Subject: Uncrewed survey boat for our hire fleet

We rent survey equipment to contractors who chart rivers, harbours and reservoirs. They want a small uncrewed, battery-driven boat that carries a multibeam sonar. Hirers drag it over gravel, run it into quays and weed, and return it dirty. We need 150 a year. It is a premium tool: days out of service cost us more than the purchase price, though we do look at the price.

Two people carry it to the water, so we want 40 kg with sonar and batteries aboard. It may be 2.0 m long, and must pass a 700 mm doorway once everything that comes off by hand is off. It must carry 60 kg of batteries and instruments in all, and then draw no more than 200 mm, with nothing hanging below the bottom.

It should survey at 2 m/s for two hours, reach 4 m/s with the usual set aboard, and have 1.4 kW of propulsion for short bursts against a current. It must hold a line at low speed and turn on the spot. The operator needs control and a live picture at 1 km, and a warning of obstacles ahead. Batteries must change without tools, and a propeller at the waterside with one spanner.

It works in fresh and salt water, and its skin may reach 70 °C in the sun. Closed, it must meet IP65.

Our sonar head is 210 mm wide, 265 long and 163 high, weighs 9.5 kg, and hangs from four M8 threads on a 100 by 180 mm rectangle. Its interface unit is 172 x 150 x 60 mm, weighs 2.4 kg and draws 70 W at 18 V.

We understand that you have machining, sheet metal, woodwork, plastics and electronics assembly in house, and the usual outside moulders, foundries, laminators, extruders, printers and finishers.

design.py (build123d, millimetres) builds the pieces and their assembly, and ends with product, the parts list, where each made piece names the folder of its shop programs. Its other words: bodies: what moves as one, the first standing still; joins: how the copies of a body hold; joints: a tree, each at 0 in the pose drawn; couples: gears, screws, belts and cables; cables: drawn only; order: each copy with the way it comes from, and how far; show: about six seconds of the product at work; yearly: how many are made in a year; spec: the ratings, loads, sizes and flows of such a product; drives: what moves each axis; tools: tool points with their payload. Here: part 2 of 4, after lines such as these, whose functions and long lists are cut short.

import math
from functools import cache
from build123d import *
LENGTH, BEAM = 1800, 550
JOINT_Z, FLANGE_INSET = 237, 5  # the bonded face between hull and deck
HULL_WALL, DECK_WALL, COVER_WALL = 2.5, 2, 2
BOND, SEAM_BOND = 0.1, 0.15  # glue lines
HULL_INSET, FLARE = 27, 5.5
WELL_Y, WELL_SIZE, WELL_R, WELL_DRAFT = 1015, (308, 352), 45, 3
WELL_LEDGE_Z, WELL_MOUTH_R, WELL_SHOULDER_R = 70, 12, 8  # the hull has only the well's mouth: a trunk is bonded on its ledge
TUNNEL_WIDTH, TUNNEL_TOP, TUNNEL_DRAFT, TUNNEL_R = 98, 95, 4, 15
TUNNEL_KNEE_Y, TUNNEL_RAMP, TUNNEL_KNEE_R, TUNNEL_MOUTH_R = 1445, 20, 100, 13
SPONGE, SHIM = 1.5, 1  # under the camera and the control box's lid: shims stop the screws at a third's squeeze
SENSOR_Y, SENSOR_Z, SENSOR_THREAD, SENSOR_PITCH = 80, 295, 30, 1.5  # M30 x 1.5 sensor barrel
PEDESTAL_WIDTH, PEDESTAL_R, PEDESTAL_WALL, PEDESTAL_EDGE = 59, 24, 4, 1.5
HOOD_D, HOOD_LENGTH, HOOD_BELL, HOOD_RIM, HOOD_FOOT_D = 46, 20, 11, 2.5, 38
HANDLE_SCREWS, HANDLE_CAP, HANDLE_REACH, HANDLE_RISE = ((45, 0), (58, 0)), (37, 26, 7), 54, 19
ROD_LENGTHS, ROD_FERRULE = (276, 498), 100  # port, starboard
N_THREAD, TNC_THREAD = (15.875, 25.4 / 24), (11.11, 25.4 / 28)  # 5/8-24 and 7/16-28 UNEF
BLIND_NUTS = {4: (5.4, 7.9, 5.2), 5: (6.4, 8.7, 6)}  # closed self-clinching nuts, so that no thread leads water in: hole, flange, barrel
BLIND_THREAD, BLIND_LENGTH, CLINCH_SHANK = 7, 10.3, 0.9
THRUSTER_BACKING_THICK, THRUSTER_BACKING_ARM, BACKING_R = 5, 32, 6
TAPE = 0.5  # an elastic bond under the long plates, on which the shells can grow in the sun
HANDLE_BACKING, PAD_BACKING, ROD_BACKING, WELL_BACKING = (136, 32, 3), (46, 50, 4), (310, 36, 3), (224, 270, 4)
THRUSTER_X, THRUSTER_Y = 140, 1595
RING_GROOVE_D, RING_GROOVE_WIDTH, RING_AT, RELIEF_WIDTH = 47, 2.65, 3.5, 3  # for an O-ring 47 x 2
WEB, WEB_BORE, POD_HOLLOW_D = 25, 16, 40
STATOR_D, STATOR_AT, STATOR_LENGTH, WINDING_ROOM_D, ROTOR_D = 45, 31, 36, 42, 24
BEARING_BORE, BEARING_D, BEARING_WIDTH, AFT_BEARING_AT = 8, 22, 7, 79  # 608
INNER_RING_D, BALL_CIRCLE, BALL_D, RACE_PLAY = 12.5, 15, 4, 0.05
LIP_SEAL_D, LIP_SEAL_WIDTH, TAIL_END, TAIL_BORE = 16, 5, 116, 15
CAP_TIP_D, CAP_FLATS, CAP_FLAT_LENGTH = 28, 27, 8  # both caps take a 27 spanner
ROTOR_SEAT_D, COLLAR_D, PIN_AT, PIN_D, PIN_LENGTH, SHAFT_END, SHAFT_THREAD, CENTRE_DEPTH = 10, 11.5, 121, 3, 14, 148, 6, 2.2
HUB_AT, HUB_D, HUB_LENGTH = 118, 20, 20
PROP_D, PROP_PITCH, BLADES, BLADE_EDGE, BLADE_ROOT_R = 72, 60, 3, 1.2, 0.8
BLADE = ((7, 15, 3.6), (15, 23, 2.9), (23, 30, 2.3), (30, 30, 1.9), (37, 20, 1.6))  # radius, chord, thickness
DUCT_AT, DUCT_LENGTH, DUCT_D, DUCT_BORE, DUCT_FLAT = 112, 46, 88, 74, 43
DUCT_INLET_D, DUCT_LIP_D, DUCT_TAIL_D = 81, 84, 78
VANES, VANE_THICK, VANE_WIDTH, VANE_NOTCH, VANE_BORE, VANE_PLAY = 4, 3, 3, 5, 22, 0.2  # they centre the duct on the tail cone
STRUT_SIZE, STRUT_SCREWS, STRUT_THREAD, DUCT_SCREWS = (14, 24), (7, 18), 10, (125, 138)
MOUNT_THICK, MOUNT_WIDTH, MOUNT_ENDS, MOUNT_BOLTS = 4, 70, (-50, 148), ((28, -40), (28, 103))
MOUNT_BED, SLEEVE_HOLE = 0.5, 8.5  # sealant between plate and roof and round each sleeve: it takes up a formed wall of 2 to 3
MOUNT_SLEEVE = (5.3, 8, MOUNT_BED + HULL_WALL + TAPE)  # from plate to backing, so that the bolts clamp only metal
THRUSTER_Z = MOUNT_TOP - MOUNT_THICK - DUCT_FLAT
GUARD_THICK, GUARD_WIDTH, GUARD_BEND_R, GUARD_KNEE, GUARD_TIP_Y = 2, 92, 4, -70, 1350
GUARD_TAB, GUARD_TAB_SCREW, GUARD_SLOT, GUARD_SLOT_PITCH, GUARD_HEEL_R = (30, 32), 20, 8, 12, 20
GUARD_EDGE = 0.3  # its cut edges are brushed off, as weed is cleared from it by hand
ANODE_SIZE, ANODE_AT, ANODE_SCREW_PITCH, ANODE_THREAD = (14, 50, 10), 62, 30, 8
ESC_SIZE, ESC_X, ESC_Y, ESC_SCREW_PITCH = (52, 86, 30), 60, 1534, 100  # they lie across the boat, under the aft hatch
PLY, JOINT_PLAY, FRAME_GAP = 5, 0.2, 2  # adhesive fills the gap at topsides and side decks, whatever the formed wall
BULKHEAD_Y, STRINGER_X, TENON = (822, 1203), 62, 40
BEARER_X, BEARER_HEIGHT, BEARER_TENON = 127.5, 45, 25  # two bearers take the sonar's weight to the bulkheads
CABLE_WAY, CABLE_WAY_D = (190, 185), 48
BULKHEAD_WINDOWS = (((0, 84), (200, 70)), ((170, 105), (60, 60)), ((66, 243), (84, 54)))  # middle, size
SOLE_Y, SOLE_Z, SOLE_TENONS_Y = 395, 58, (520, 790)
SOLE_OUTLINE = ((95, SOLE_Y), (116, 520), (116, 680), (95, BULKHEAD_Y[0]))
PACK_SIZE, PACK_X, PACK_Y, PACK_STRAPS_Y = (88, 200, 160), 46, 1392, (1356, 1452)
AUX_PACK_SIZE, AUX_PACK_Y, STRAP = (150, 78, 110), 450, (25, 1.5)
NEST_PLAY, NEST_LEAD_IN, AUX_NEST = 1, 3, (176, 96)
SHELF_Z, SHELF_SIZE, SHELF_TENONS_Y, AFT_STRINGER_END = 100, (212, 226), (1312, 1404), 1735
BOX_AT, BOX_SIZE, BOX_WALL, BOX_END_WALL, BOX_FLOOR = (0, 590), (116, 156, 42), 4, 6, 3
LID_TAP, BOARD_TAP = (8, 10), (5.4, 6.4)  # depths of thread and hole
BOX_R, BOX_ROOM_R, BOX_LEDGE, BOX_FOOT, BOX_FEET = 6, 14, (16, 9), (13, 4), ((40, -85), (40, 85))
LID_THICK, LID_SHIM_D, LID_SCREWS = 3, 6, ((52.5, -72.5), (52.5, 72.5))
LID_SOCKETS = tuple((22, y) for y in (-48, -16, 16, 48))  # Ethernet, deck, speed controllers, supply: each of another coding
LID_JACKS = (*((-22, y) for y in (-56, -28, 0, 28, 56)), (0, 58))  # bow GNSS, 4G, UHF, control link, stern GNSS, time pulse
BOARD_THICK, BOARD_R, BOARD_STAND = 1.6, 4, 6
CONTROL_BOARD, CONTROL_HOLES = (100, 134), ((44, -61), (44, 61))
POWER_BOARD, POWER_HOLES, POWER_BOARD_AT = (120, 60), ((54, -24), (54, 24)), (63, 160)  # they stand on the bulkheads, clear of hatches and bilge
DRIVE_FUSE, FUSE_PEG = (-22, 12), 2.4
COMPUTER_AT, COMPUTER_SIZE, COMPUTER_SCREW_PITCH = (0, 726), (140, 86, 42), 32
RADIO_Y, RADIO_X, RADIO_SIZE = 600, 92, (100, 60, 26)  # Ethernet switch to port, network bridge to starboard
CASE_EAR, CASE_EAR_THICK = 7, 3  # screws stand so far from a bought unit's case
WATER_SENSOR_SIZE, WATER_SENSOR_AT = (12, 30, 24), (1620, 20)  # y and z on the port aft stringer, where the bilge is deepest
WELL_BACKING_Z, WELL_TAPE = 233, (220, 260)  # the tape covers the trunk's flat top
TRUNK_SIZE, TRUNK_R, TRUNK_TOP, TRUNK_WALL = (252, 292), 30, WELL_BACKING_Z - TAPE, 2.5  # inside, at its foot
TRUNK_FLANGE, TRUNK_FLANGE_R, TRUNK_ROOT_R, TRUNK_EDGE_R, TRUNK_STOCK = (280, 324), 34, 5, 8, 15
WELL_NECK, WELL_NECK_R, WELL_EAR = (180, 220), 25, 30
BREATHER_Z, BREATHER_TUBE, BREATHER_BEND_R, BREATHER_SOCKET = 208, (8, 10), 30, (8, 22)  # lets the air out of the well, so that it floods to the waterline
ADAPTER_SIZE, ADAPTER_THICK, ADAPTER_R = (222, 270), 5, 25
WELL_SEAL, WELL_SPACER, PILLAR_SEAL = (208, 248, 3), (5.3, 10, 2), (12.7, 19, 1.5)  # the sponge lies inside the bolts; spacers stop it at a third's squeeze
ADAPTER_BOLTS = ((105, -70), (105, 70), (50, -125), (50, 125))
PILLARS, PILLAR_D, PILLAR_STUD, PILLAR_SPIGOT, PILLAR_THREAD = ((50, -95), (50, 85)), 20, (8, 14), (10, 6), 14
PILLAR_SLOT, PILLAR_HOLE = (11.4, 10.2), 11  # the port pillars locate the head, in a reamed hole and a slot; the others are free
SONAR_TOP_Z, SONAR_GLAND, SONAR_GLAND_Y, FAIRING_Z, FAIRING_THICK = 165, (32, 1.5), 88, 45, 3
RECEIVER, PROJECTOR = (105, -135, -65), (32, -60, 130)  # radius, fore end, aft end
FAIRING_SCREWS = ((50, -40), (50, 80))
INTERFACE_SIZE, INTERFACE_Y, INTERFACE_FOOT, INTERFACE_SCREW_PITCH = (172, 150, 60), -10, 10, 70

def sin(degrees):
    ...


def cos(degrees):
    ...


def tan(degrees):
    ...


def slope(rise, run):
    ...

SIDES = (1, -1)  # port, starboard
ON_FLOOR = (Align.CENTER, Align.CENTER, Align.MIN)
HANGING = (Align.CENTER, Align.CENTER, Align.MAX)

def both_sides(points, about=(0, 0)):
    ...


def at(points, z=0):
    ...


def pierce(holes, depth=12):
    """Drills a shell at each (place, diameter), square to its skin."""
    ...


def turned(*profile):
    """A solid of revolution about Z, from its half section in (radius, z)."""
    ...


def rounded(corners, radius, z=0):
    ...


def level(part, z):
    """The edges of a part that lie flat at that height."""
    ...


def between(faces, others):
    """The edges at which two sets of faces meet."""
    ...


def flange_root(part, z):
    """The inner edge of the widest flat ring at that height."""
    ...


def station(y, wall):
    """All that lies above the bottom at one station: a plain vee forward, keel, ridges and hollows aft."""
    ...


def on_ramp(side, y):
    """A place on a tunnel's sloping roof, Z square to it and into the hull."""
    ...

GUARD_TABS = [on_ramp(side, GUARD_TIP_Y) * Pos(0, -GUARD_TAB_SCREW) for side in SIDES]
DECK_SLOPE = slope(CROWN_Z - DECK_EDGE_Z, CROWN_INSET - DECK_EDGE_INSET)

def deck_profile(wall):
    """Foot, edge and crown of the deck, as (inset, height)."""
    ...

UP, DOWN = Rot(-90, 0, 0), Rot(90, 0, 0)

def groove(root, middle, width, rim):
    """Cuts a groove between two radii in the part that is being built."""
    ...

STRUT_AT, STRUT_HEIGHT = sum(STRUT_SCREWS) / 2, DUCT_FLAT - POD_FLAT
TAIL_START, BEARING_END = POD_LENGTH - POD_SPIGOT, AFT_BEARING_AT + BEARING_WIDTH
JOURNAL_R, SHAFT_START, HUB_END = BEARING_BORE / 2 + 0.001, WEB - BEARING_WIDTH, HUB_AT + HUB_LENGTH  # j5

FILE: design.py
SHAFT_FORE = [(JOURNAL_R - 0.5, SHAFT_START), (JOURNAL_R, SHAFT_START + 0.5), (JOURNAL_R, WEB), (ROTOR_SEAT_D / 2 - 0.49, WEB), (ROTOR_SEAT_D / 2 + 0.01, WEB + 1),
              (ROTOR_SEAT_D / 2 + 0.01, STATOR_AT + STATOR_LENGTH), (COLLAR_D / 2, STATOR_AT + STATOR_LENGTH)]
SHAFT_AFT = [(SHAFT_THREAD / 2 - 0.7, SHAFT_END), (SHAFT_THREAD / 2, SHAFT_END - 0.7), (SHAFT_THREAD / 2, HUB_END - 2), (BEARING_BORE / 2 - 0.52, HUB_END - 2),
             (BEARING_BORE / 2 - 0.02, HUB_END - 3), (BEARING_BORE / 2 - 0.02, BEARING_END + 3), (JOURNAL_R, BEARING_END + 2), (JOURNAL_R, AFT_BEARING_AT), (COLLAR_D / 2, AFT_BEARING_AT)]
SHAFT_RELIEF = (SHAFT_THREAD / 2 - 0.7, HUB_END - 1, 2)


def make_shaft():
    with BuildPart() as shaft:
        centre = CENTRE_DEPTH * tan(30)
        add(turned((0, SHAFT_START + CENTRE_DEPTH), (centre, SHAFT_START), *SHAFT_FORE, *SHAFT_AFT[::-1], (centre, SHAFT_END), (0, SHAFT_END - CENTRE_DEPTH)))
        groove(*SHAFT_RELIEF, COLLAR_D / 2)
        with Locations(Pos(0, 0, PIN_AT) * UP):
            Cylinder(PIN_D / 2, COLLAR_D, mode=Mode.SUBTRACT)
    return shaft.part


def blade_chord(radius, chord):
    """Half of a blade's chord at one radius, on the helix of the pitch, as (across, along)."""
    angle = slope(PROP_PITCH, 2 * math.pi * radius)
    return Vector(cos(angle), sin(angle)) * chord / 2


def blade_section(radius, chord, thickness):
    half = blade_chord(radius, chord)
    edge, belly = Vector(0, BLADE_EDGE / 2 * chord / 2 / half.X), Vector(-half.Y, half.X).normalized() * thickness / 2
    with BuildSketch(Plane.YZ.offset(radius)) as section:
        with BuildLine():
            ThreePointArc(edge - half, belly, edge + half)
            Line(edge + half, half - edge)
            ThreePointArc(half - edge, -belly, -half - edge)
            Line(-half - edge, edge - half)
        make_face()
    return section.sketch


@cache
def propeller_casting():
    """Hub and three blades of the right-handed propeller, about the middle of the hub."""
    with BuildPart() as blade:
        loft([blade_section(*row) for row in BLADE])
        Cylinder(PROP_D / 2, 2 * HUB_LENGTH, mode=Mode.INTERSECT)
    with BuildPart() as casting:
        Cylinder(HUB_D / 2, HUB_LENGTH)
        with PolarLocations(0, BLADES):
            add(blade.part)
        fillet(casting.edges(Select.NEW), BLADE_ROOT_R)
        with BuildSketch(Plane.XY.offset(-HUB_LENGTH / 2)):
            SlotOverall(PIN_LENGTH + 1.6, PIN_D + 0.3, rotation=90)
        extrude(amount=PIN_AT + PIN_D / 2 - HUB_AT, mode=Mode.SUBTRACT)  # takes the drive pin, and shuts it in
        fillet(casting.edges(Select.LAST).group_by(Axis.Z)[-1], BLADE_ROOT_R)
    return casting.part


def make_starboard_propeller():
    with BuildPart() as propeller:
        add(propeller_casting())
        Hole(BEARING_BORE / 2)
    return propeller.part


def make_port_propeller():
    with BuildPart() as propeller:
        add(make_starboard_propeller())
        mirror(about=Plane.YZ, mode=Mode.REPLACE)
    return propeller.part


DUCT_END, DUCT_THROAT = DUCT_AT + DUCT_LENGTH, DUCT_AT + 8
DUCT_OUTSIDE = [(DUCT_LIP_D / 2, DUCT_AT), (DUCT_D / 2, DUCT_AT + 4), (DUCT_D / 2, DUCT_SCREWS[1] + 5), (DUCT_TAIL_D / 2, DUCT_END)]
DUCT_BELL_R = ((DUCT_THROAT - DUCT_AT) ** 2 + ((DUCT_INLET_D - DUCT_BORE) / 2) ** 2) / (DUCT_INLET_D - DUCT_BORE)
DUCT_TAPS = [Pos(0, 0, z) * way * Pos(0, 0, DUCT_FLAT) for way in (UP, DOWN) for z in DUCT_SCREWS]
VANE_TURNS = [Rot(0, 0, 360 / VANES * (k + 0.5)) for k in range(VANES)]


def make_duct():
    with BuildPart() as duct:
        with BuildSketch(Plane.XZ):
            with BuildLine():
                Polyline((DUCT_INLET_D / 2, DUCT_AT), *DUCT_OUTSIDE, (DUCT_BORE / 2, DUCT_END), (DUCT_BORE / 2, DUCT_THROAT))
                RadiusArc((DUCT_BORE / 2, DUCT_THROAT), (DUCT_INLET_D / 2, DUCT_AT), -DUCT_BELL_R)
            make_face()
        revolve(axis=Axis.Z)
        with Locations(*[Pos(0, 0, DUCT_AT) * way * Pos(0, 0, DUCT_FLAT) for way in (UP, DOWN)]):
            Box(DUCT_D, 2 * DUCT_LENGTH, 5, align=ON_FLOOR, mode=Mode.SUBTRACT)
        with Locations(*DUCT_TAPS):
            Cylinder(4 / 2, 8, align=HANGING, mode=Mode.SUBTRACT)
        with Locations(*[turn * Pos(DUCT_D / 2, 0, DUCT_AT) for turn in VANE_TURNS]):
            Box(DUCT_D / 2, VANE_NOTCH, VANE_THICK, align=ON_FLOOR, mode=Mode.SUBTRACT)
    return duct.part


def make_duct_vanes():
    """A hub on the tail cone's pilot, and spokes whose feet are bonded in the notches of the duct's lip."""
    foot = (DUCT_LIP_D - DUCT_BORE) / 2
    with BuildPart() as vanes:
        with BuildSketch():
            Circle(CAP_TIP_D / 2)
            with Locations(*VANE_TURNS):
                Rectangle(DUCT_LIP_D / 2, VANE_WIDTH, align=(Align.MIN, Align.CENTER))
                with Locations((DUCT_LIP_D / 2 - foot / 2, 0)):
                    Rectangle(foot, VANE_NOTCH - VANE_PLAY)
        extrude(amount=VANE_THICK)
        Hole(VANE_BORE / 2)
    return vanes.part


STRUT_HOLES = [(0, z - STRUT_AT) for z in STRUT_SCREWS]


def make_strut():
    with BuildPart() as strut:
        with BuildSketch():
            SlotOverall(STRUT_SIZE[1], STRUT_SIZE[0], rotation=90)
        extrude(amount=STRUT_HEIGHT)
        with Locations(*STRUT_HOLES):
            Hole(4.5 / 2)
    return strut.part


# Mounting plate, backing plate and guard lie level, with Y aft from the housing's front shoulder.
POD_SCREWS = [(0, y) for y in STRUT_SCREWS + DUCT_SCREWS]
ANODE_SCREWS = [(0, ANODE_AT + side * ANODE_SCREW_PITCH / 2) for side in SIDES]
ESC_SCREWS = [(ESC_X - THRUSTER_X + side * ESC_SCREW_PITCH / 2, ESC_Y - THRUSTER_Y) for side in SIDES]  # on the port backing


def mount_outline():
    bolts = [y for _, y in MOUNT_BOLTS]
    port = [(MOUNT_WIDTH / 2, MOUNT_ENDS[0]), (MOUNT_WIDTH / 2, bolts[0] + 10), (MOUNT_WIDTH / 4, 0), (MOUNT_WIDTH / 4, bolts[1] - 40),
            (MOUNT_WIDTH / 2, bolts[1] - 10), (MOUNT_WIDTH / 2, bolts[1] + 10), (MOUNT_WIDTH / 6, MOUNT_ENDS[1])]
    return rounded([*port, *[(-x, y) for x, y in port[::-1]]], 6)


def make_mount_plate():
    with BuildPart() as plate:
        extrude(mount_outline(), MOUNT_THICK, dir=(0, 0, 1))
        with Locations(*both_sides(MOUNT_BOLTS)):
            Hole(5.5 / 2)
        with Locations(*at(POD_SCREWS, MOUNT_THICK)):
            CounterSinkHole(4.5 / 2, 9 / 2, MOUNT_THICK, 90)
    return plate.part


def make_mount_bedding():
    """Sealant as it sets: over the whole mounting plate, and up the hull's holes round the four sleeves."""
    with BuildPart() as bedding:
        extrude(mount_outline(), MOUNT_BED, dir=(0, 0, 1))
        with Locations(*both_sides(MOUNT_BOLTS)):
            Cylinder(SLEEVE_HOLE / 2, MOUNT_BED + HULL_WALL, align=ON_FLOOR)
            Hole(MOUNT_SLEEVE[1] / 2)
    return bedding.part


def thruster_backing_outline():
    (_, fore), (_, aft) = MOUNT_BOLTS
    tip, middle = ESC_SCREWS[1]
    with BuildSketch() as outline:
        with Locations((0, (fore + aft) / 2)):
            RectangleRounded(MOUNT_WIDTH, aft - fore + 16, BACKING_R)
        with Locations(*[(side * MOUNT_WIDTH / 2, (fore + aft) / 2) for side in SIDES]):
            RectangleRounded(MOUNT_WIDTH / 2, aft - fore - 20, 8, mode=Mode.SUBTRACT)
        with Locations((tip / 2, middle)):
            RectangleRounded(2 * CASE_EAR - tip, THRUSTER_BACKING_ARM, BACKING_R)
    return outline.sketch


def make_thruster_backing():
    """Takes the thruster's four bolts inside the hull; its arm carries the speed controller and leads its heat to those bolts and the wet roof. Turned over to starboard."""
    with BuildPart() as backing:
        extrude(thruster_backing_outline(), THRUSTER_BACKING_THICK, dir=(0, 0, 1))
        with Locations(*both_sides(MOUNT_BOLTS)):
            Hole(BLIND_NUTS[5][0] / 2)
        with Locations(*ESC_SCREWS):
            Hole(4 / 2)
    return backing.part


def make_thruster_tape():
    """Bonds a thruster backing wherever it lies on the tunnel's flat roof, and closes round the four sleeves."""
    with BuildPart() as tape:
        with BuildSketch():
            add(thruster_backing_outline())
            Rectangle(MOUNT_WIDTH, LENGTH, mode=Mode.INTERSECT)
        extrude(amount=TAPE)
        with Locations(*both_sides(MOUNT_BOLTS)):
            Hole(SLEEVE_HOLE / 2)
    return tape.part


GUARD_Z = THRUSTER_Z - DUCT_FLAT  # its upper face
GUARD_TIP = (GUARD_TIP_Y - THRUSTER_Y, on_ramp(1, GUARD_TIP_Y).position.Z - GUARD_Z)
GUARD_RISE = slope(GUARD_TIP[1], GUARD_KNEE - GUARD_TIP[0])
GUARD_SLANT = math.hypot(GUARD_TIP[1], GUARD_KNEE - GUARD_TIP[0])
GUARD_TAPER = (GUARD_SLANT / 2, GUARD_SLANT - 12)  # it narrows to the tab between these places on the slant
# Slots as (x, from, to): on the level part along Y, on the slanted part from the knee forward
GUARD_FLOOR_SLOTS = [(k * GUARD_SLOT_PITCH, *run) for k in (-3, -2, -1, 1, 2, 3) for run in ((GUARD_KNEE + 14, STRUT_AT - 4), (STRUT_AT + 4, DUCT_AT))]
GUARD_SLANT_SLOTS = [(k * GUARD_SLOT_PITCH, 14, GUARD_TAPER[1] - 8 - 20 * abs(k)) for k in range(-3, 4)]


def make_weed_guard():
    """A slotted skid under pod and duct; its nose rises to the tunnel's roof, so that weed slides off."""
    tab = (GUARD_TIP[0] - GUARD_TAB[1] * cos(TUNNEL_RAMP), GUARD_TIP[1] - GUARD_TAB[1] * sin(TUNNEL_RAMP))
    slant = Pos(0, GUARD_KNEE) * Rot(0, 0, 180) * Rot(GUARD_RISE, 0, 0)
    with BuildPart() as guard:
        with BuildSketch(Plane.YZ):
            with BuildLine():
                FilletPolyline((DUCT_END, 0), (GUARD_KNEE, 0), GUARD_TIP, tab, radius=(GUARD_BEND_R, GUARD_BEND_R + GUARD_THICK))
                offset(amount=GUARD_THICK, side=Side.LEFT)
            make_face()
        extrude(amount=GUARD_WIDTH / 2, both=True)
        with BuildSketch(Plane(slant)):
            Polygon((GUARD_WIDTH / 2, GUARD_TAPER[0]), (GUARD_WIDTH / 2, 2 * GUARD_SLANT), (GUARD_TAB[0] / 2, 2 * GUARD_SLANT), (GUARD_TAB[0] / 2, GUARD_TAPER[1]), align=None)
            mirror(about=Plane.YZ)
            for x, start, end in GUARD_SLANT_SLOTS:
                with Locations((x, (start + end) / 2)):
                    SlotOverall(end - start, GUARD_SLOT, rotation=90)
        extrude(amount=40, both=True, mode=Mode.SUBTRACT)
        with BuildSketch():
            for x, start, end in GUARD_FLOOR_SLOTS:
                with Locations((x, (start + end) / 2)):
                    SlotOverall(end - start, GUARD_SLOT, rotation=90)
        extrude(amount=-GUARD_THICK, mode=Mode.SUBTRACT)
        fillet(guard.edges().filter_by(Axis.Z).group_by(Axis.Y)[-1], GUARD_HEEL_R)
        bends = guard.faces().filter_by(GeomType.CYLINDER).filter_by(lambda f: bool(f.edges().filter_by(Axis.X)))
        skins = bends + guard.faces().filter_by(Plane.XY) + guard.faces().filter_by(Plane(slant)) + guard.faces().filter_by(Plane(Rot(TUNNEL_RAMP, 0, 0)))
        chamfer(between(skins, guard.faces() - skins), GUARD_EDGE)
        pierce([(p, 4.5) for p in (*at(POD_SCREWS + ANODE_SCREWS), Pos(-THRUSTER_X, -THRUSTER_Y, -GUARD_Z) * GUARD_TABS[0])])
    return guard.part


# ================================================================ frames
def bottom_at(x, y):
    """Height of the bond line on the inside of the bottom."""
    return next(e for e in station(y, HULL_WALL + BOND).edges() if (e @ 0).X < x < (e @ 1).X or (e @ 1).X < x < (e @ 0).X).find_intersection_points(Axis((x, y, 0), (0, 0, 1)))[0].Z


BEARER_TOP = WELL_BACKING_Z - FRAME_GAP  # the trunk alone seats the well backing, wherever the formed hull puts trunk and bearers
BEARER_Z = BEARER_TOP - BEARER_HEIGHT / 2


def make_bulkhead():
    """Drawn lying down, Y up from the keel. It stands on the bottom and carries the deck's crown."""
    side = lambda z: BEAM / 2 - HULL_INSET - (JOINT_Z - z) * tan(FLARE) - (HULL_WALL + FRAME_GAP) / cos(FLARE)
    edge, crown = deck_profile(DECK_WALL + FRAME_GAP)[1], deck_profile(DECK_WALL + BOND)[2]
    port = [(side(0), 0), (side(JOINT_Z), JOINT_Z), (BEAM / 2 - edge[0], edge[1]), (BEAM / 2 - crown[0] - FRAME_GAP / sin(DECK_SLOPE), crown[1])]
    with BuildPart() as bulkhead:
        with BuildSketch():
            Polygon(*port, *[(-x, z) for x, z in port[::-1]], align=None)
            add(Rot(-90, 0, 0) * Pos(0, -WELL_Y) * station(WELL_Y, HULL_WALL + BOND), mode=Mode.INTERSECT)
            with Locations((0, 0), *both_sides([(side(50), 46), port[2]])):
                Circle(12, mode=Mode.SUBTRACT)  # limber holes
            with Locations(*both_sides([CABLE_WAY])):
                Circle(CABLE_WAY_D / 2, mode=Mode.SUBTRACT)
            with Locations((0, BREATHER_Z)):
                Circle(BREATHER_TUBE[1], mode=Mode.SUBTRACT)
            with Locations(*both_sides([(BEARER_X, BEARER_Z)])):
                Rectangle(PLY + JOINT_PLAY, BEARER_TENON + JOINT_PLAY, mode=Mode.SUBTRACT)
            for middle, size in BULKHEAD_WINDOWS:
                with Locations(*set(both_sides([middle]))):
                    RectangleRounded(*size, 20, mode=Mode.SUBTRACT)
        extrude(amount=PLY, dir=(0, 0, 1))
        with Locations(*both_sides(both_sides(POWER_HOLES, POWER_BOARD_AT))):
            Hole(5.5 / 2)
    return bulkhead.part


def make_bearer():
    """Drawn lying down, about its middle; a tenon at each end passes a bulkhead."""
    span = BULKHEAD_Y[1] - BULKHEAD_Y[0] - PLY
    with BuildPart() as bearer:
        with BuildSketch():
            Rectangle(span, BEARER_HEIGHT)
            Rectangle(span + 2 * PLY, BEARER_TENON)
        extrude(amount=PLY)
    return bearer.part


def make_fore_stringer():
    """Drawn lying down, X aft and Y up; the pack's strap passes through its notch."""
    stations = [SOLE_Y + (BULKHEAD_Y[0] - SOLE_Y) * k / 8 for k in range(9)]
    with BuildPart() as stringer:
        with BuildSketch():
            with BuildLine():
                foot = Spline(*[(y, bottom_at(STRINGER_X + PLY / 2, y)) for y in stations])
                Polyline(foot @ 1, (BULKHEAD_Y[0], SOLE_Z), (SOLE_Y, SOLE_Z), foot @ 0)
            make_face()
            with Locations(*[(y, SOLE_Z) for y in SOLE_TENONS_Y]):
                Rectangle(TENON, 2 * PLY)
            with Locations((AUX_PACK_Y, SOLE_Z)):
                Rectangle(STRAP[0] + 4, 8, mode=Mode.SUBTRACT)
        extrude(amount=PLY, dir=(0, 0, 1))
    return stringer.part


def make_aft_stringer():
    """Carries the shelf, and behind it the arm of a thruster backing."""
    start, foot = BULKHEAD_Y[1] + PLY, bottom_at(STRINGER_X + PLY / 2, WELL_Y) - BOND
    shelf_end, step_end, step = PACK_Y + SHELF_SIZE[1] / 2, ESC_Y + THRUSTER_BACKING_ARM / 2, TUNNEL_TOP + HULL_WALL + TAPE - BOND
    with BuildPart() as stringer:
        with BuildSketch():
            Polygon((start, foot), (AFT_STRINGER_END, foot), (AFT_STRINGER_END, foot + 15), (step_end, step), (shelf_end, step), (shelf_end, SHELF_Z), (start, SHELF_Z), align=None)
            with Locations(*[(y, SHELF_Z) for y in SHELF_TENONS_Y]):
                Rectangle(TENON, 2 * PLY)
            with Locations(*[(y, SHELF_Z) for y in PACK_STRAPS_Y]):
                Rectangle(STRAP[0] + 4, 8, mode=Mode.SUBTRACT)
            with Locations((PACK_Y, (foot + step) / 2)), GridLocations(116, 0, 3, 1):
                SlotOverall(92, 44, mode=Mode.SUBTRACT)
        extrude(amount=PLY, dir=(0, 0, 1))
    return stringer.part


SOLE_TOP, SHELF_TOP = SOLE_Z + PLY, SHELF_Z + PLY
PACKS_SIZE = (2 * PACK_X + PACK_SIZE[0], PACK_SIZE[1])  # the two drive packs side by side
AUX_STRAP_SLOTS = [(AUX_PACK_SIZE[0] / 2 + 2, 0)]
PACK_STRAP_SLOTS = [(PACKS_SIZE[0] / 2 + 2, y - PACK_Y) for y in PACK_STRAPS_Y]
BOX_FIXINGS = both_sides(BOX_FEET, BOX_AT)
COMPUTER_EARS = [(COMPUTER_SIZE[0] / 2 + CASE_EAR, side * COMPUTER_SCREW_PITCH / 2) for side in SIDES]
RADIO_EARS = [(RADIO_SIZE[0] / 2 + CASE_EAR, 0)]
UNIT_FIXINGS = both_sides(COMPUTER_EARS, COMPUTER_AT) + both_sides([(RADIO_X, RADIO_Y + x) for x, _ in both_sides(RADIO_EARS)])


def make_sole():
    """The floor of the fore bay, for the instrument pack and the electronics."""
    with BuildPart() as sole:
        with BuildSketch():
            add(rounded([*SOLE_OUTLINE, *[(-x, y) for x, y in SOLE_OUTLINE[::-1]]], 10))
            with Locations(*both_sides([(STRINGER_X, y) for y in SOLE_TENONS_Y])):
                Rectangle(PLY + JOINT_PLAY, TENON + JOINT_PLAY, mode=Mode.SUBTRACT)
            with Locations(*both_sides(AUX_STRAP_SLOTS, (0, AUX_PACK_Y))):
                SlotOverall(STRAP[0] + 8, 6, rotation=90, mode=Mode.SUBTRACT)
        extrude(amount=PLY)
        with Locations(*BOX_FIXINGS, *UNIT_FIXINGS):
            Hole(5.5 / 2)
    return sole.part


def make_shelf():
    """The floor of the aft bay, about the middle of the drive packs."""
    with BuildPart() as shelf:
        with BuildSketch():
            RectangleRounded(*SHELF_SIZE, 10)
            with Locations(*both_sides([(STRINGER_X, y - PACK_Y) for y in SHELF_TENONS_Y])):
                Rectangle(PLY + JOINT_PLAY, TENON + JOINT_PLAY, mode=Mode.SUBTRACT)
            with Locations(*both_sides(PACK_STRAP_SLOTS)):
                SlotOverall(STRAP[0] + 8, 6, rotation=90, mode=Mode.SUBTRACT)
        extrude(amount=PLY)
    return shelf.part


def nest_opening(packs, grow=0):
    with BuildSketch() as opening:
        RectangleRounded(packs[0] + NEST_PLAY + 2 * grow, packs[1] + NEST_PLAY + 2 * grow, 5 + grow)
    return opening.sketch


def nest(size, packs, slots, lead_in):
    """A frame that is glued on a floor and keeps packs from sliding; its chamfer leads them in."""
    with BuildPart() as frame:
        with BuildSketch():
            RectangleRounded(*size, 10)
            add(nest_opening(packs), mode=Mode.SUBTRACT)
        extrude(amount=PLY)
        if lead_in:
            chamfer(frame.faces().sort_by(Axis.Z)[-1].inner_wires()[0].edges(), lead_in)
        with BuildSketch():
            with Locations(*both_sides(slots)):
                SlotOverall(STRAP[0] + 8, 6, rotation=90)
        extrude(amount=PLY, mode=Mode.SUBTRACT)
    return frame.part


def make_pack_nest(lead_in=NEST_LEAD_IN):
    return nest(SHELF_SIZE, PACKS_SIZE, PACK_STRAP_SLOTS, lead_in)


def make_instrument_nest(lead_in=NEST_LEAD_IN):
    return nest(AUX_NEST, AUX_PACK_SIZE, AUX_STRAP_SLOTS, lead_in)


# ================================================================ control box and boards
BOX_ROOM = (BOX_SIZE[0] - 2 * BOX_WALL, BOX_SIZE[1] - 2 * BOX_END_WALL)
BOX_ROOMS = ((BOX_LEDGE[1], BOX_ROOM), (BOX_FLOOR, (BOX_ROOM[0], BOX_ROOM[1] - 2 * BOX_LEDGE[0])))  # the board lies on a ledge at each end


def make_control_box():
    width, length, height = BOX_SIZE
    with BuildPart() as box:
        with BuildSketch():
            RectangleRounded(width, length + 2 * BOX_FOOT[0], BOX_R)
        extrude(amount=BOX_FOOT[1])
        with BuildSketch():
            RectangleRounded(width, length, BOX_R)
        extrude(amount=height)
        for floor, room in BOX_ROOMS:
            with BuildSketch(Plane.XY.offset(floor)):
                RectangleRounded(*room, BOX_ROOM_R)
            extrude(amount=height, mode=Mode.SUBTRACT)
        with Locations(*at(both_sides(LID_SCREWS), height)):
            Cylinder(3 / 2, LID_TAP[0], align=HANGING, mode=Mode.SUBTRACT)
            Cylinder(2.5 / 2, LID_TAP[1], align=HANGING, mode=Mode.SUBTRACT)
        with Locations(*both_sides(BOX_FEET)):
            Hole(4.5 / 2)
        with Locations(*at(both_sides(CONTROL_HOLES), BOX_LEDGE[1])):
            Cylinder(3 / 2, BOARD_TAP[0], align=HANGING, mode=Mode.SUBTRACT)
            Cylinder(2.5 / 2, BOARD_TAP[1], align=HANGING, mode=Mode.SUBTRACT)
    return box.part


def make_lid_seal():
    with BuildPart() as seal:
        with BuildSketch():
            RectangleRounded(*BOX_SIZE[:2], BOX_R)
            RectangleRounded(*BOX_ROOM, BOX_ROOM_R, mode=Mode.SUBTRACT)
        extrude(amount=SPONGE)
        with Locations(*both_sides(LID_SCREWS)):
            Hole(LID_SHIM_D / 2 + 0.15)
    return seal.part


def make_box_lid():
    with BuildPart() as lid:
        with BuildSketch():
            RectangleRounded(*BOX_SIZE[:2], BOX_R)
        extrude(amount=LID_THICK)
        with Locations(*both_sides(LID_SCREWS)):
            Hole(3.4 / 2)
        with Locations(*LID_SOCKETS):
            Hole(12 / 2)  # M12 x 1 for circular sockets to IEC 61076-2-101 and -111
        with Locations(*LID_JACKS):
            Hole(TNC_THREAD[0] / 2)
    return lid.part


def bare_board(size, holes, d):
    with BuildPart() as board:
        with BuildSketch():
            RectangleRounded(*size, BOARD_R)
        extrude(amount=BOARD_THICK)
        with Locations(*both_sides(holes)):
            Hole(d / 2)
    return board.part


def make_control_board():
    return bare_board(CONTROL_BOARD, CONTROL_HOLES, 3.2)


def make_drive_board():
    with BuildPart() as board:
        add(bare_board(POWER_BOARD, POWER_HOLES, 4.3))
        with Locations(DRIVE_FUSE):
            Hole(FUSE_PEG / 2)
    return board.part


def make_converter_board():
    return bare_board(POWER_BOARD, POWER_HOLES, 4.3)


# ================================================================ sonar mount, about the middle of the well
TRUNK_Z, WELL_TOP = WELL_LEDGE_Z + HULL_WALL + SEAM_BOND, WELL_BACKING_Z + WELL_BACKING[2]

ADAPTER_Z = WELL_TOP + WELL_SPACER[2]
ADAPTER_TOP = ADAPTER_Z + ADAPTER_THICK
PILLAR_LENGTH = ADAPTER_Z - PILLAR_SEAL[2] - SONAR_TOP_Z
INTERFACE_EARS = [(INTERFACE_SIZE[0] / 2 + CASE_EAR + 3, side * INTERFACE_SCREW_PITCH / 2) for side in SIDES]
INTERFACE_FIXINGS = both_sides(INTERFACE_EARS, (0, INTERFACE_Y))
WELL_EARS_Y = [y for _, y in ADAPTER_BOLTS[:2]]


BREATHER_INLET = Pos(0, TRUNK_SIZE[1] / 2 - (BREATHER_Z - TRUNK_Z) * tan(WELL_DRAFT), BREATHER_Z) * Rot(90 + WELL_DRAFT, 0, 0)  # Z into the well


@cache
def trunk_body(wall):
    """The well's trunk as a solid: the room in it, on a plinth with stock to trim, or with a wall its outside."""
    stock, grow = 0 if wall else TRUNK_STOCK, wall * tan((90 - WELL_DRAFT) / 2)
    with BuildPart() as trunk:
        with BuildSketch(Plane.XY.offset(TRUNK_Z + wall)):
            RectangleRounded(TRUNK_FLANGE[0] + 2 * stock, TRUNK_FLANGE[1] + 2 * stock, TRUNK_FLANGE_R)
        extrude(amount=-TRUNK_WALL, taper=0 if wall else -WELL_DRAFT)
        with BuildSketch(Plane.XY.offset(TRUNK_Z + wall)):
            RectangleRounded(TRUNK_SIZE[0] + 2 * grow, TRUNK_SIZE[1] + 2 * grow, TRUNK_R + grow)
        extrude(amount=TRUNK_TOP - TRUNK_WALL - TRUNK_Z, taper=WELL_DRAFT)
        fillet(level(trunk, TRUNK_TOP - TRUNK_WALL + wall), TRUNK_EDGE_R + wall)
        fillet(flange_root(trunk, TRUNK_Z + wall), TRUNK_ROOT_R - wall)
    return trunk.part


def make_well_trunk():
    """Formed over its own tool, so that its top is the thickest part; the router trims its flange, faces that top and opens it."""
    with BuildPart() as trunk:
        add(trunk_body(TRUNK_WALL))
        add(trunk_body(0), mode=Mode.SUBTRACT)
        with BuildSketch(Plane.XY.offset(TRUNK_TOP)):
            RectangleRounded(*WELL_NECK, WELL_NECK_R)
        extrude(amount=-2 * TRUNK_WALL, mode=Mode.SUBTRACT)
        pierce([(BREATHER_INLET, 16.5)])
    return trunk.part


def make_well_tape():
    with BuildPart() as tape:
        with BuildSketch():
            RectangleRounded(*WELL_TAPE, ADAPTER_R)
            RectangleRounded(*WELL_NECK, WELL_NECK_R, mode=Mode.SUBTRACT)
        extrude(amount=TAPE)
    return tape.part


def make_well_backing():
    """Taped on the trunk, with four ears bonded over the bearers; the adapter's studs are clinched into it."""
    with BuildPart() as backing:
        with BuildSketch():
            RectangleRounded(*WELL_BACKING[:2], ADAPTER_R)
            with Locations(*[(0, y) for y in WELL_EARS_Y]):
                RectangleRounded(2 * BEARER_X + PLY + 2 * BACKING_R, WELL_EAR, BACKING_R)
            RectangleRounded(*WELL_NECK, WELL_NECK_R, mode=Mode.SUBTRACT)
        extrude(amount=WELL_BACKING[2])
        with Locations(*both_sides(ADAPTER_BOLTS)):
            Hole(5 / 2)
    return backing.part


def make_ear_bond():
    """Adhesive as it sets between a bearer and an ear of the well backing."""
    with BuildPart() as bond:
        Box(PLY, WELL_EAR, FRAME_GAP, align=ON_FLOOR)
    return bond.part


def make_well_seal():
    with BuildPart() as seal:
        with BuildSketch():
            RectangleRounded(*WELL_SEAL[:2], ADAPTER_R)
            RectangleRounded(*WELL_NECK, WELL_NECK_R, mode=Mode.SUBTRACT)
        extrude(amount=WELL_SEAL[2])
        with Locations(*both_sides(ADAPTER_BOLTS)):
            Hole(WELL_SPACER[1] / 2 + 0.2)
    return seal.part


def make_adapter_plate():
    with BuildPart() as plate:
        with BuildSketch():
            RectangleRounded(*ADAPTER_SIZE, ADAPTER_R)
            with Locations(PILLARS[1]):
                SlotOverall(*PILLAR_SLOT, rotation=90, mode=Mode.SUBTRACT)
        extrude(amount=ADAPTER_THICK)
        with Locations(PILLARS[0]):
            Hole(PILLAR_SPIGOT[0] / 2)
        with Locations(*[(-x, y) for x, y in PILLARS]):
            Hole(PILLAR_HOLE / 2)
        with Locations(*both_sides(ADAPTER_BOLTS)):
            Hole(5.5 / 2)
        with Locations(*INTERFACE_FIXINGS):
            Hole(4 / 2)
        with Locations((0, SONAR_GLAND_Y)):
            Hole(SONAR_GLAND[0] / 2)  # M32 x 1.5: the head's plug passes when the gland's split insert is out
    return plate.part


PILLAR_FOOT = [(PILLAR_STUD[0] / 2 - 0.8, -PILLAR_STUD[1]), (PILLAR_STUD[0] / 2, 0.8 - PILLAR_STUD[1]), (PILLAR_STUD[0] / 2, 0), (PILLAR_D / 2, 0)]
PILLAR_STEP = (PILLAR_SEAL[0] / 2 - 0.05, PILLAR_LENGTH + PILLAR_SEAL[2] - 0.4)  # centres the seal
PILLAR_HEAD = [(PILLAR_SPIGOT[0] / 2 - 1.02, PILLAR_LENGTH + PILLAR_SPIGOT[1]), (PILLAR_SPIGOT[0] / 2 - 0.02, PILLAR_LENGTH + PILLAR_SPIGOT[1] - 1),
               (PILLAR_SPIGOT[0] / 2 - 0.02, PILLAR_STEP[1]), PILLAR_STEP, (PILLAR_STEP[0], PILLAR_LENGTH), (PILLAR_D / 2, PILLAR_LENGTH)]
PILLAR_RELIEF = (PILLAR_STUD[0] / 2 - 0.9, -1.25, 2.5)


def make_pillar():
    top = PILLAR_HEAD[0][1]
    with BuildPart() as pillar:
        add(turned((0, -PILLAR_STUD[1]), *PILLAR_FOOT, *PILLAR_HEAD[::-1], (0, top)))
        groove(*PILLAR_RELIEF, PILLAR_D / 2)
        with Locations((0, 0, top)):
            Cylinder(6 / 2, PILLAR_THREAD, align=HANGING, mode=Mode.SUBTRACT)
            Cylinder(5 / 2, PILLAR_THREAD + 3, align=HANGING, mode=Mode.SUBTRACT)
        with Locations(Pos(0, 0, PILLAR_LENGTH / 2) * UP):
            Cylinder(5 / 2, PILLAR_D, mode=Mode.SUBTRACT)  # for a tommy bar
    return pillar.part


def make_fairing():
    """Closes the well's mouth round the two arrays."""
    shrink = 2 * ((FAIRING_Z + FAIRING_THICK + 10) * tan(WELL_DRAFT) + 2)
    with BuildPart() as fairing:
        with BuildSketch():
            RectangleRounded(WELL_SIZE[0] - shrink, WELL_SIZE[1] - shrink, WELL_R)
            for (radius, fore, aft), half in ((RECEIVER, 91), (PROJECTOR, 34)):
                with Locations((0, (fore + aft) / 2)):
                    RectangleRounded(2 * half, aft - fore + 6, 2, mode=Mode.SUBTRACT)
        extrude(amount=FAIRING_THICK)
        with Locations(*both_sides(FAIRING_SCREWS)):
            Hole(5.5 / 2)
    return fairing.part


# ================================================================ standard parts
def hexagon(across_flats, height, z=0):
    """A hexagon with chamfered corners, standing on z."""
    corner, edge = across_flats / 2 / cos(30), across_flats / 16
    with BuildPart() as prism:
        with BuildSketch(Plane.XY.offset(z)):
            RegularPolygon(corner, 6)
        extrude(amount=height)
        add(turned((0, z), (across_flats / 2, z), (corner + 0.01, z + edge), (corner + 0.01, z + height - edge), (across_flats / 2, z + height), (0, z + height)), mode=Mode.INTERSECT)
    return prism.part


def screw(d, length, head, key):
    """A socket screw from the outline of its head."""
    top = head[-1][1]
    with BuildPart() as part:
        add(turned((0, -length), (0.39 * d, -length), (d / 2, 0.11 * d - length), *head, (0, top)))
        with BuildSketch(Plane.XY.offset(top)):
            RegularPolygon(key / 2, 6, major_radius=False)
        extrude(amount=-0.4 * d, mode=Mode.SUBTRACT)
    return part.part


def make_cap_screw(d, length):
    head, key = {3: (5.5, 2.5), 4: (7, 3), 5: (8.5, 4), 6: (10, 5)}[d]  # ISO 4762
    return screw(d, length, ((d / 2, 0), (head / 2, 0), (head / 2, 0.9 * d), (head / 2 - 0.08 * d, d)), key)


def make_button_screw(d, length):
    head, high, key = {3: (5.7, 1.65, 2), 4: (7.6, 2.2, 2.5), 5: (9.5, 2.75, 3)}[d]  # ISO 7380
    return screw(d, length, ((d / 2, 0), (head / 2, 0), (head / 2, 0.15 * high), (0.45 * head, 0.4 * high), (0.35 * head, 0.75 * high), (0.2 * head + 0.1 * d, high)), key)


def make_countersunk_screw(length):
    return screw(4, length, ((2, -2.48), (4.48, 0)), 2.5)  # ISO 10642 M4


def make_tapping_screw():
    return turned((0, -13), (0.35, -13), (1.75, -10.2), (1.75, 0), (3.3, 0), (3.3, 1.7), (2.25, 2.9), (0, 2.9))


def make_nut(d, across_flats, height, collar=0):
    with BuildPart() as nut:
        add(hexagon(across_flats, height))
        if collar:
            with Locations((0, 0, height)):
                Cone(0.47 * across_flats, 0.4 * across_flats, collar, align=ON_FLOOR)
        Hole(d / 2)
    return nut.part


def make_ring(bore, outside, height):
    """A washer or spacer."""
    return turned((bore / 2, 0), (outside / 2, 0), (outside / 2, height), (bore / 2, height))


def make_inner_ring():
    with BuildPart() as ring:
        add(make_ring(BEARING_BORE, INNER_RING_D, BEARING_WIDTH))
        with Locations((0, 0, BEARING_WIDTH / 2)):
            Torus(BALL_CIRCLE / 2, BALL_D / 2 + RACE_PLAY, mode=Mode.SUBTRACT)  # the raceway
    return ring.part


def make_outer_ring():
    """With its seals, and its balls as one ring in the inner raceway."""
    with BuildPart() as ring:
        add(make_ring(INNER_RING_D + 2 * RACE_PLAY, BEARING_D, BEARING_WIDTH))
        with Locations((0, 0, BEARING_WIDTH / 2)):
            Torus(BALL_CIRCLE / 2, BALL_D / 2)
    return ring.part


def make_clinch_nut():
    return turned((2.5, -CLINCH_SHANK), (3.2, -CLINCH_SHANK), (3.2, 0), (4.35, 0), (4.35, 2), (2.5, 2))


def make_blind_nut(d):
    shank, flange, barrel = (size / 2 for size in BLIND_NUTS[d])
    return turned((d / 2, -CLINCH_SHANK), (shank, -CLINCH_SHANK), (shank, 0), (flange, 0), (flange, 2.6), (barrel, 2.6), (barrel, BLIND_LENGTH), (0, BLIND_LENGTH),
                  (0, BLIND_THREAD + 1.5), (d / 2, BLIND_THREAD))


def make_bonded_nut():
    return turned((2, 0), (19, 0), (19, 1.2), (3.5, 1.2), (3.5, BLIND_LENGTH), (0, BLIND_LENGTH), (0, BLIND_THREAD + 1.5), (2, BLIND_THREAD))


def make_tee_nut():
    return turned((2, -1), (6.5, -1), (6.5, 0), (2.75, 0), (2.75, PLY - 0.5), (2, PLY - 0.5))


def make_grommet():
    r = CABLE_WAY_D / 2
    return turned((r - 2, -2), (r + 3, -2), (r + 3, 0), (r, 0), (r, PLY), (r + 3, PLY), (r + 3, PLY + 2), (r - 2, PLY + 2))


def make_gland(d, across_flats, height, bore):
    cap, collar = 0.56 * across_flats, max(3.5, across_flats / 6)
    with BuildPart() as gland:
        add(turned((0, -8), (d / 2, -8), (d / 2, 0), (0.41 * across_flats, 0), (0.41 * across_flats, collar + 2), (cap, collar + 2), (cap, height - 5), (0.4 * across_flats, height), (0, height)))
        add(hexagon(across_flats, collar))
        Hole(bore / 2)
    return gland.part


def make_o_ring():
    with BuildPart() as ring:
        Torus(RING_GROOVE_D / 2 + 1, 1)
    return ring.part


def make_stud(d, length):
    """A self-clinching stud; its head lies flush in the sheet."""
    return turned((0, 0), (d / 2, 0), (d / 2, length - 0.6), (d / 2 - 0.6, length), (0, length))


def make_lip_seal():
    r, w = LIP_SEAL_D / 2, LIP_SEAL_WIDTH
    return turned((r, 0), (r, w), (r - 1.2, w), (r - 1.2, 1.5), (5.2, 1.5), (5.2, w - 0.8), (4.3, w - 0.8), (3.85, w - 1.6), (4.4, 1.5), (4.4, 0))


def make_drive_pin():
    return turned((0, 0), (1.2, 0), (1.5, 0.3), (1.5, PIN_LENGTH - 0.3), (1.2, PIN_LENGTH), (0, PIN_LENGTH))


def make_star_knob():
    neck = 6
    with BuildPart() as knob:
        with BuildSketch(Plane.XY.offset(neck)) as star:
            Circle(17)
            with PolarLocations(20, 5, 90):
                Circle(7.5, mode=Mode.SUBTRACT)
            fillet(star.vertices(), 2.5)
        extrude(amount=8)
        add(turned((0, neck), (12, neck), (17, neck + 1.5), (17, neck + 5), (8, neck + 8), (0, neck + 8)), mode=Mode.INTERSECT)
        add(turned((0, -10), (2.4, -10), (3, -9.4), (3, 0), (6.5, 0), (6.5, neck), (0, neck)))
    return knob.part


def make_thumb_screw():
    with BuildPart() as part:
        add(turned((0, -10), (2, -10), (2.5, -9.5), (2.5, 0), (5, 0), (5, 3), (7, 3), (7, 8), (6, 9), (0, 9)))
        with Locations((0, 0, 6)), PolarLocations(7.3, 12):
            Cylinder(0.9, 8, mode=Mode.SUBTRACT)
    return part.part


# ================================================================ bought units
def make_stator():
    """Frameless stator: the stack, and its end windings."""
    bore, coil = ROTOR_D / 2 + 0.5, WINDING_ROOM_D / 2 - 0.5
    return turned((bore, 0), (bore + 1, 0), (bore + 1, -5), (coil, -5), (coil, 0), (STATOR_D / 2, 0), (STATOR_D / 2, STATOR_LENGTH), (coil, STATOR_LENGTH),
                  (coil, STATOR_LENGTH + 5), (bore + 1, STATOR_LENGTH + 5), (bore + 1, STATOR_LENGTH), (bore, STATOR_LENGTH))


def case(size, ears=(), radius=5, foot=0):
    """The case of a bought unit, standing on z = 0, with a lug for each M4 screw."""
    with BuildPart() as unit:
        with BuildSketch(Plane.XY.offset(foot)):
            RectangleRounded(*size[:2], radius)
        extrude(amount=size[2])
        fillet(level(unit, foot + size[2]), 2)
        for x, y in ears:
            with Locations(Pos(x, y) * Rot(0, 0, 180 * (x < 0) if x else math.copysign(90, y))):
                with Locations((-3, 0)):
                    Box(18, 12, CASE_EAR_THICK, align=ON_FLOOR)
                if foot:
                    with Locations((-11, 0)):
                        Box(4, 12, foot + 2, align=ON_FLOOR)
                Hole(4.5 / 2)
    return unit.part


ESC_EARS = [(0, side * ESC_SCREW_PITCH / 2) for side in SIDES]


def make_speed_controller():
    with BuildPart() as controller:
        add(case(ESC_SIZE, ESC_EARS))
        with Locations((0, 10, ESC_SIZE[2])), GridLocations(7, 0, 6, 1):
            Box(3.5, 50, 12, mode=Mode.SUBTRACT)
    return controller.part


def make_anode():
    with BuildPart() as anode:
        with BuildSketch():
            with Locations((0, ANODE_AT)):
                SlotOverall(ANODE_SIZE[1], ANODE_SIZE[0], rotation=90)
        extrude(amount=ANODE_SIZE[2])
        fillet(level(anode, ANODE_SIZE[2]), 3)
        with Locations(*ANODE_SCREWS):
            Cylinder(4 / 2, ANODE_THREAD, align=ON_FLOOR, mode=Mode.SUBTRACT)
    return anode.part


def make_computer():
    with BuildPart() as computer:
        add(case(COMPUTER_SIZE, both_sides(COMPUTER_EARS)))
        with Locations((0, 12, COMPUTER_SIZE[2])), GridLocations(10, 0, 12, 1):
            Box(5, 50, 12, mode=Mode.SUBTRACT)
    return computer.part


def make_radio_case():
    return case(RADIO_SIZE, both_sides(RADIO_EARS))


def make_water_sensor():
    """A potted case, glued by its port side, with two probes that water bridges."""
    with BuildPart() as sensor:
        Box(*WATER_SENSOR_SIZE, align=(Align.MAX, Align.CENTER, Align.MIN))
        with Locations(*at([(-WATER_SENSOR_SIZE[0] / 2, side * 8) for side in SIDES])):
            Cylinder(1, 4, align=HANGING)
    return sensor.part


def make_interface_box():
    return case(INTERFACE_SIZE, both_sides(INTERFACE_EARS), 8, INTERFACE_FOOT)


PACK_OUTLET = (0, PACK_SIZE[1] / 2 - 22, PACK_SIZE[2] + 10)
AUX_OUTLET = (AUX_PACK_SIZE[0] / 2 - 25, AUX_PACK_SIZE[1] / 2 - 13, AUX_PACK_SIZE[2] + 14)


def make_drive_pack():
    with BuildPart() as pack:
        add(case(PACK_SIZE, radius=6))
        with Locations(PACK_OUTLET):
            Box(22, 24, 22, align=(Align.CENTER, Align.MAX, Align.CENTER))  # its keyed outlet
        with BuildSketch(Plane.YZ):
            with Locations((-11, PACK_SIZE[2])):
                RectangleRounded(66, 44, 10)
                RectangleRounded(54, 32, 5, mode=Mode.SUBTRACT)
        extrude(amount=8, both=True)  # its handle
    return pack.part


def make_aux_pack():
    with BuildPart() as pack:
        add(case(AUX_PACK_SIZE, radius=6))
        with Locations(AUX_OUTLET):
            Box(18, 12, 16, align=HANGING)
    return pack.part


def make_strap(width, height):
    """A cam strap round a pack and the sole, with its buckle at the top."""
    with BuildPart() as strap:
        with BuildSketch(Plane.XZ):
            with Locations((0, (height - PLY) / 2)):
                RectangleRounded(width + 2 * STRAP[1], height + PLY + 2 * STRAP[1], 2 * STRAP[1])
                RectangleRounded(width, height + PLY, STRAP[1], mode=Mode.SUBTRACT)
        extrude(amount=STRAP[0] / 2, both=True)
        with Locations((0, 0, height + 0.5)):
            Box(36, STRAP[0] + 6, 9, align=ON_FLOOR)
    return strap.part


def make_sonar_head():
    """Curved receiver across the boat, projector along it, and the housing with its motion sensor."""
    (radius, fore, aft), (tube, start, end) = RECEIVER, PROJECTOR
    with BuildPart() as head:
        with BuildSketch(Plane.XZ.offset(-fore)):
            with Locations((0, radius + 2)):
                Circle(radius)
                Rectangle(2 * radius, 2 * radius, align=(Align.CENTER, Align.MIN), mode=Mode.SUBTRACT)
                Rectangle(2 * radius, 20, align=(Align.CENTER, Align.MIN))
        extrude(amount=fore - aft)
        with BuildSketch(Plane.XZ.offset(-start)):
            with Locations((0, tube + 2)):
                Circle(tube)
                Rectangle(tube, 2 * tube, align=(Align.CENTER, Align.MIN))
        extrude(amount=start - end)
        with BuildSketch(Plane.XY.offset(SONAR_TOP_Z)):
            RectangleRounded(130, 210, 12)
        extrude(amount=-90)
        with Locations(*at(both_sides(FAIRING_SCREWS), FAIRING_Z + FAIRING_THICK)):
            Cylinder(7, 40, align=ON_FLOOR)
            Cylinder(5 / 2, 12, align=ON_FLOOR, mode=Mode.SUBTRACT)
        with Locations(*at(both_sides(PILLARS), SONAR_TOP_Z)):
            Cylinder(PILLAR_STUD[0] / 2, PILLAR_STUD[1] + 2, align=HANGING, mode=Mode.SUBTRACT)
        with Locations((0, SONAR_GLAND_Y, SONAR_TOP_Z)):
            Cylinder(10, 25, align=ON_FLOOR)  # its wet connector
    return head.part


def make_handle():
    """A carrying handle: two end caps, a webbing strap and a ribbed rubber grip. X along the grip, Z off the deck."""
    cap_x = sum(x for x, _ in HANDLE_SCREWS) / 2
    strap = (((66, 0, 3.5), (1, 0, 0), (0, 1, 0), 24), ((77, 4, 6), (8, 5, 3), (-5, 8, 3), 25), ((81, 20, 13), (0, 9, 3), (-7, -2, 7), 25),
             ((76, 38, HANDLE_RISE - 1), (-4, 9, 1), (-4, -3, 9), 24), ((67, HANDLE_REACH - 3, HANDLE_RISE), (-8, 5, 0), (0, 0, 1), 18), ((56, HANDLE_REACH, HANDLE_RISE), (-1, 0, 0), (0, 0, 1), 15))
    grip = ((11.5, 51), (10.8, 52), (11.5, 53), (11.5, 57), (9.5, 60), (0, 60))  # one end, with the seam of its collar
    planes = [Plane(middle, x_dir=Vector(way).cross(Vector(across)), z_dir=way) for middle, way, across, _ in strap]
    with BuildPart() as handle:
        for plane, (*_, width) in zip(planes, strap):
            with BuildSketch(plane):
                Rectangle(3, width)
        loft()
        with BuildSketch():
            with Locations((cap_x, 0)):
                RectangleRounded(*HANDLE_CAP[:2], 3)
        extrude(amount=HANDLE_CAP[2])
        mirror(about=Plane.YZ)
        with Locations(Pos(0, HANDLE_REACH, HANDLE_RISE) * Rot(0, 90, 0)):
            add(turned(*[(r, -z) for r, z in grip[::-1]], *grip))
        with Locations((0, HANDLE_REACH + 11.5, HANDLE_RISE)), GridLocations(11, 0, 8, 1):
            Box(4, 8, 22, mode=Mode.SUBTRACT)
        pierce([(p, 4.5) for p in at(both_sides(HANDLE_SCREWS))], 2 * HANDLE_CAP[2])
    return handle.part


def domed(radius, straight, rise, z=0):
    """A cylinder that ends in a dome."""
    with BuildPart() as dome:
        with Locations((0, 0, z)):
            Cylinder(radius, straight + rise, align=ON_FLOOR)
        fillet(level(dome, z + straight + rise), min(rise, radius - 0.5))
    return dome.part


def make_lamp_base():
    return turned((0, -14), (8, -14), (8, 0), (13.5, 0), (13.5, 7), (7, 7), (7, 15), (4, 18), (0, 18))


def make_lamp_lens():
    with BuildPart() as lens:
        add(domed(13.5, 5, 13, 7))
        add(domed(11.5, 5, 11, 7), mode=Mode.SUBTRACT)
    return lens.part


def make_gnss_base():
    return turned((0, -14), (8, -14), (8, 0), (42, 0), (42, 2), (41, 3), (33, 3), (33, 5), (0, 5))


def make_gnss_radome():
    return domed(33, 8, 9, 5)


def make_sensor_body():
    """An M30 barrel with a collar; Z points ahead, from the pedestal's face."""
    r, face = SENSOR_THREAD / 2, HOOD_LENGTH - HOOD_BELL
    return turned((0, -32), (r, -32), (r, -PEDESTAL_WALL - 5), (r + 3, -PEDESTAL_WALL - 5), (r + 3, -PEDESTAL_WALL), (r, -PEDESTAL_WALL), (r, face), (13, face), (13, face - 4), (0, face - 4))


def make_sensor_face():
    face = HOOD_LENGTH - HOOD_BELL
    return turned((0, face - 4), (13, face - 4), (13, face + 1), (12.5, face + 1.5), (0, face + 1.5))


def make_antenna_socket(thread):
    r = thread[0] / 2
    return turned((0, -14), (r, -14), (r, 0), (14, 0), (14, 2), (r + 1, 2), (r + 1, 7), (r, 7), (r, 17), (0, 17))


def coupling(thread, outside):
    """The half section of an antenna's coupling nut, from its axis to its rim."""
    return (0, 17), (thread[0] / 2, 17), (thread[0] / 2, 9), (outside / 2, 9)


def make_rod_ferrule():
    return turned(*coupling(N_THREAD, 20), (10, 28), (8, 30), (8, ROD_FERRULE), (0, ROD_FERRULE))


def make_rod(length):
    return turned((0, ROD_FERRULE), (8, ROD_FERRULE), (8, length - 19), (9.3, length - 18), (9.3, length - 1.5), (8, length), (0, length))


def fluted(body, radius, low, high, count):
    """An antenna with a grip of flutes round its coupling."""
    with BuildPart() as antenna:
        add(body)
        with Locations((0, 0, low)), PolarLocations(radius + 0.2, count):
            Cylinder(0.6, high - low, align=ON_FLOOR, mode=Mode.SUBTRACT)
    return antenna.part


def make_uhf_whip():
    return fluted(turned(*coupling(TNC_THREAD, 13.5), (6.75, 24), (6.2, 24.5), (6.2, 26), (6.75, 26.5), (6.75, 36), (6, 37), (6, 40), (4, 110), (2.3, 110), (2, 298),
                         (2.8, 300), (4, 316), (3, 317), (0, 317)), 6.75, 11, 22, 12)


def make_4g_plug():
    return fluted(turned(*coupling(TNC_THREAD, 13.5), (6.75, 23), (0, 23)), 6.75, 11, 20, 20)


def make_4g_whip():
    return turned((0, 23), (5.8, 23), (5.8, 138), (5.2, 152), (3.6, 172), (3, 224), (2, 226), (0, 226))


def make_toggle_switch():
    with BuildPart() as switch:
        with Locations((0, 0, -DECK_WALL)):
            Box(28, 17, 22, align=HANGING)
            Cylinder(6, 9, align=ON_FLOOR)
    return switch.part


def make_switch_boot():
    with BuildPart() as boot:
        Cylinder(11, 1.5, align=ON_FLOOR)  # its sealing flange
        add(hexagon(16, 5))
        add(turned((0, 5), (7.5, 5), (7.5, 9), (3.2, 15), (4, 27), (2.5, 30), (0, 30)))
        Cylinder(6, 8, align=ON_FLOOR, mode=Mode.SUBTRACT)
    return boot.part


def make_vent():
    with BuildPart() as vent:
        add(hexagon(17, 4))
        add(turned((0, -10), (6, -10), (6, 0), (8, 0), (8, 7), (7, 8), (0, 8)))
    return vent.part


def make_skin_fitting():
    """Flange outside, a thread for its nut, and a push-in socket for the tube."""
    (bore, tube), (floor, mouth) = BREATHER_TUBE, BREATHER_SOCKET
    return turned((bore / 2, 3), (11, 3), (12, 2), (12, 0), (8, 0), (8, -mouth), (tube / 2, -mouth), (tube / 2, -floor), (bore / 2, -floor))


def make_breather_tube():
    """From the top of the well, through the aft bulkhead and up to the deck."""
    start, end = ((place * up(-BREATHER_SOCKET[0])).position for place in SKIN_FITTINGS)
    corner = (0, end.Y, start.Z + (end.Y - start.Y) * tan(WELL_DRAFT))
    with BuildPart() as tube:
        with BuildLine() as path:
            FilletPolyline(start, corner, end, radius=BREATHER_BEND_R)
        with BuildSketch(Plane.XY.offset(end.Z)):
            with Locations((0, end.Y)):
                Circle(BREATHER_TUBE[1] / 2)
                Circle(BREATHER_TUBE[0] / 2, mode=Mode.SUBTRACT)
        sweep(path=path.line)
    return tube.part


def make_air_valve():
    with BuildPart() as valve:
        add(hexagon(16, 8))
        add(hexagon(14, 7, 8))
        add(turned((0, -8), (5, -8), (5, 15), (3.5, 15), (3.5, 26), (0, 26)))
    return valve.part


def make_drain_socket():
    return turned((5, -13), (8, -13), (8, 0), (13, 0), (13, 2), (12, 3), (5, 3))


def make_drain_plug():
    with BuildPart() as plug:
        add(turned((0, -7), (5, -7), (5, 3), (9, 3), (9, 6), (0, 6)))
        with Locations((0, 0, 6)):
            Box(16, 3, 8, align=ON_FLOOR)
    return plug.part


def make_panel_socket(d):
    """A socket that screws into the control box's lid."""
    with BuildPart() as socket:
        add(hexagon(15, 3))
        Cylinder(d / 2, 6, align=HANGING)
        Cylinder(d / 2, 12, align=ON_FLOOR)
    return socket.part


PLUG_LENGTH = 38


def make_plug(d):
    return turned((0, 12), (d / 2, 12), (d / 2, 4), (7.5, 4), (7.5, 16), (6, 17), (6, 28), (4, PLUG_LENGTH), (0, PLUG_LENGTH))


# ---------------------------------------------------------------- dome camera, about the middle of its foot
PAN_RIM_R, PAN_PULLEY_R, PAN_CENTRES, PAN_BELT, CAMERA_BOARD_Z = 18, 4, 24.5, (3, 0.8), 12
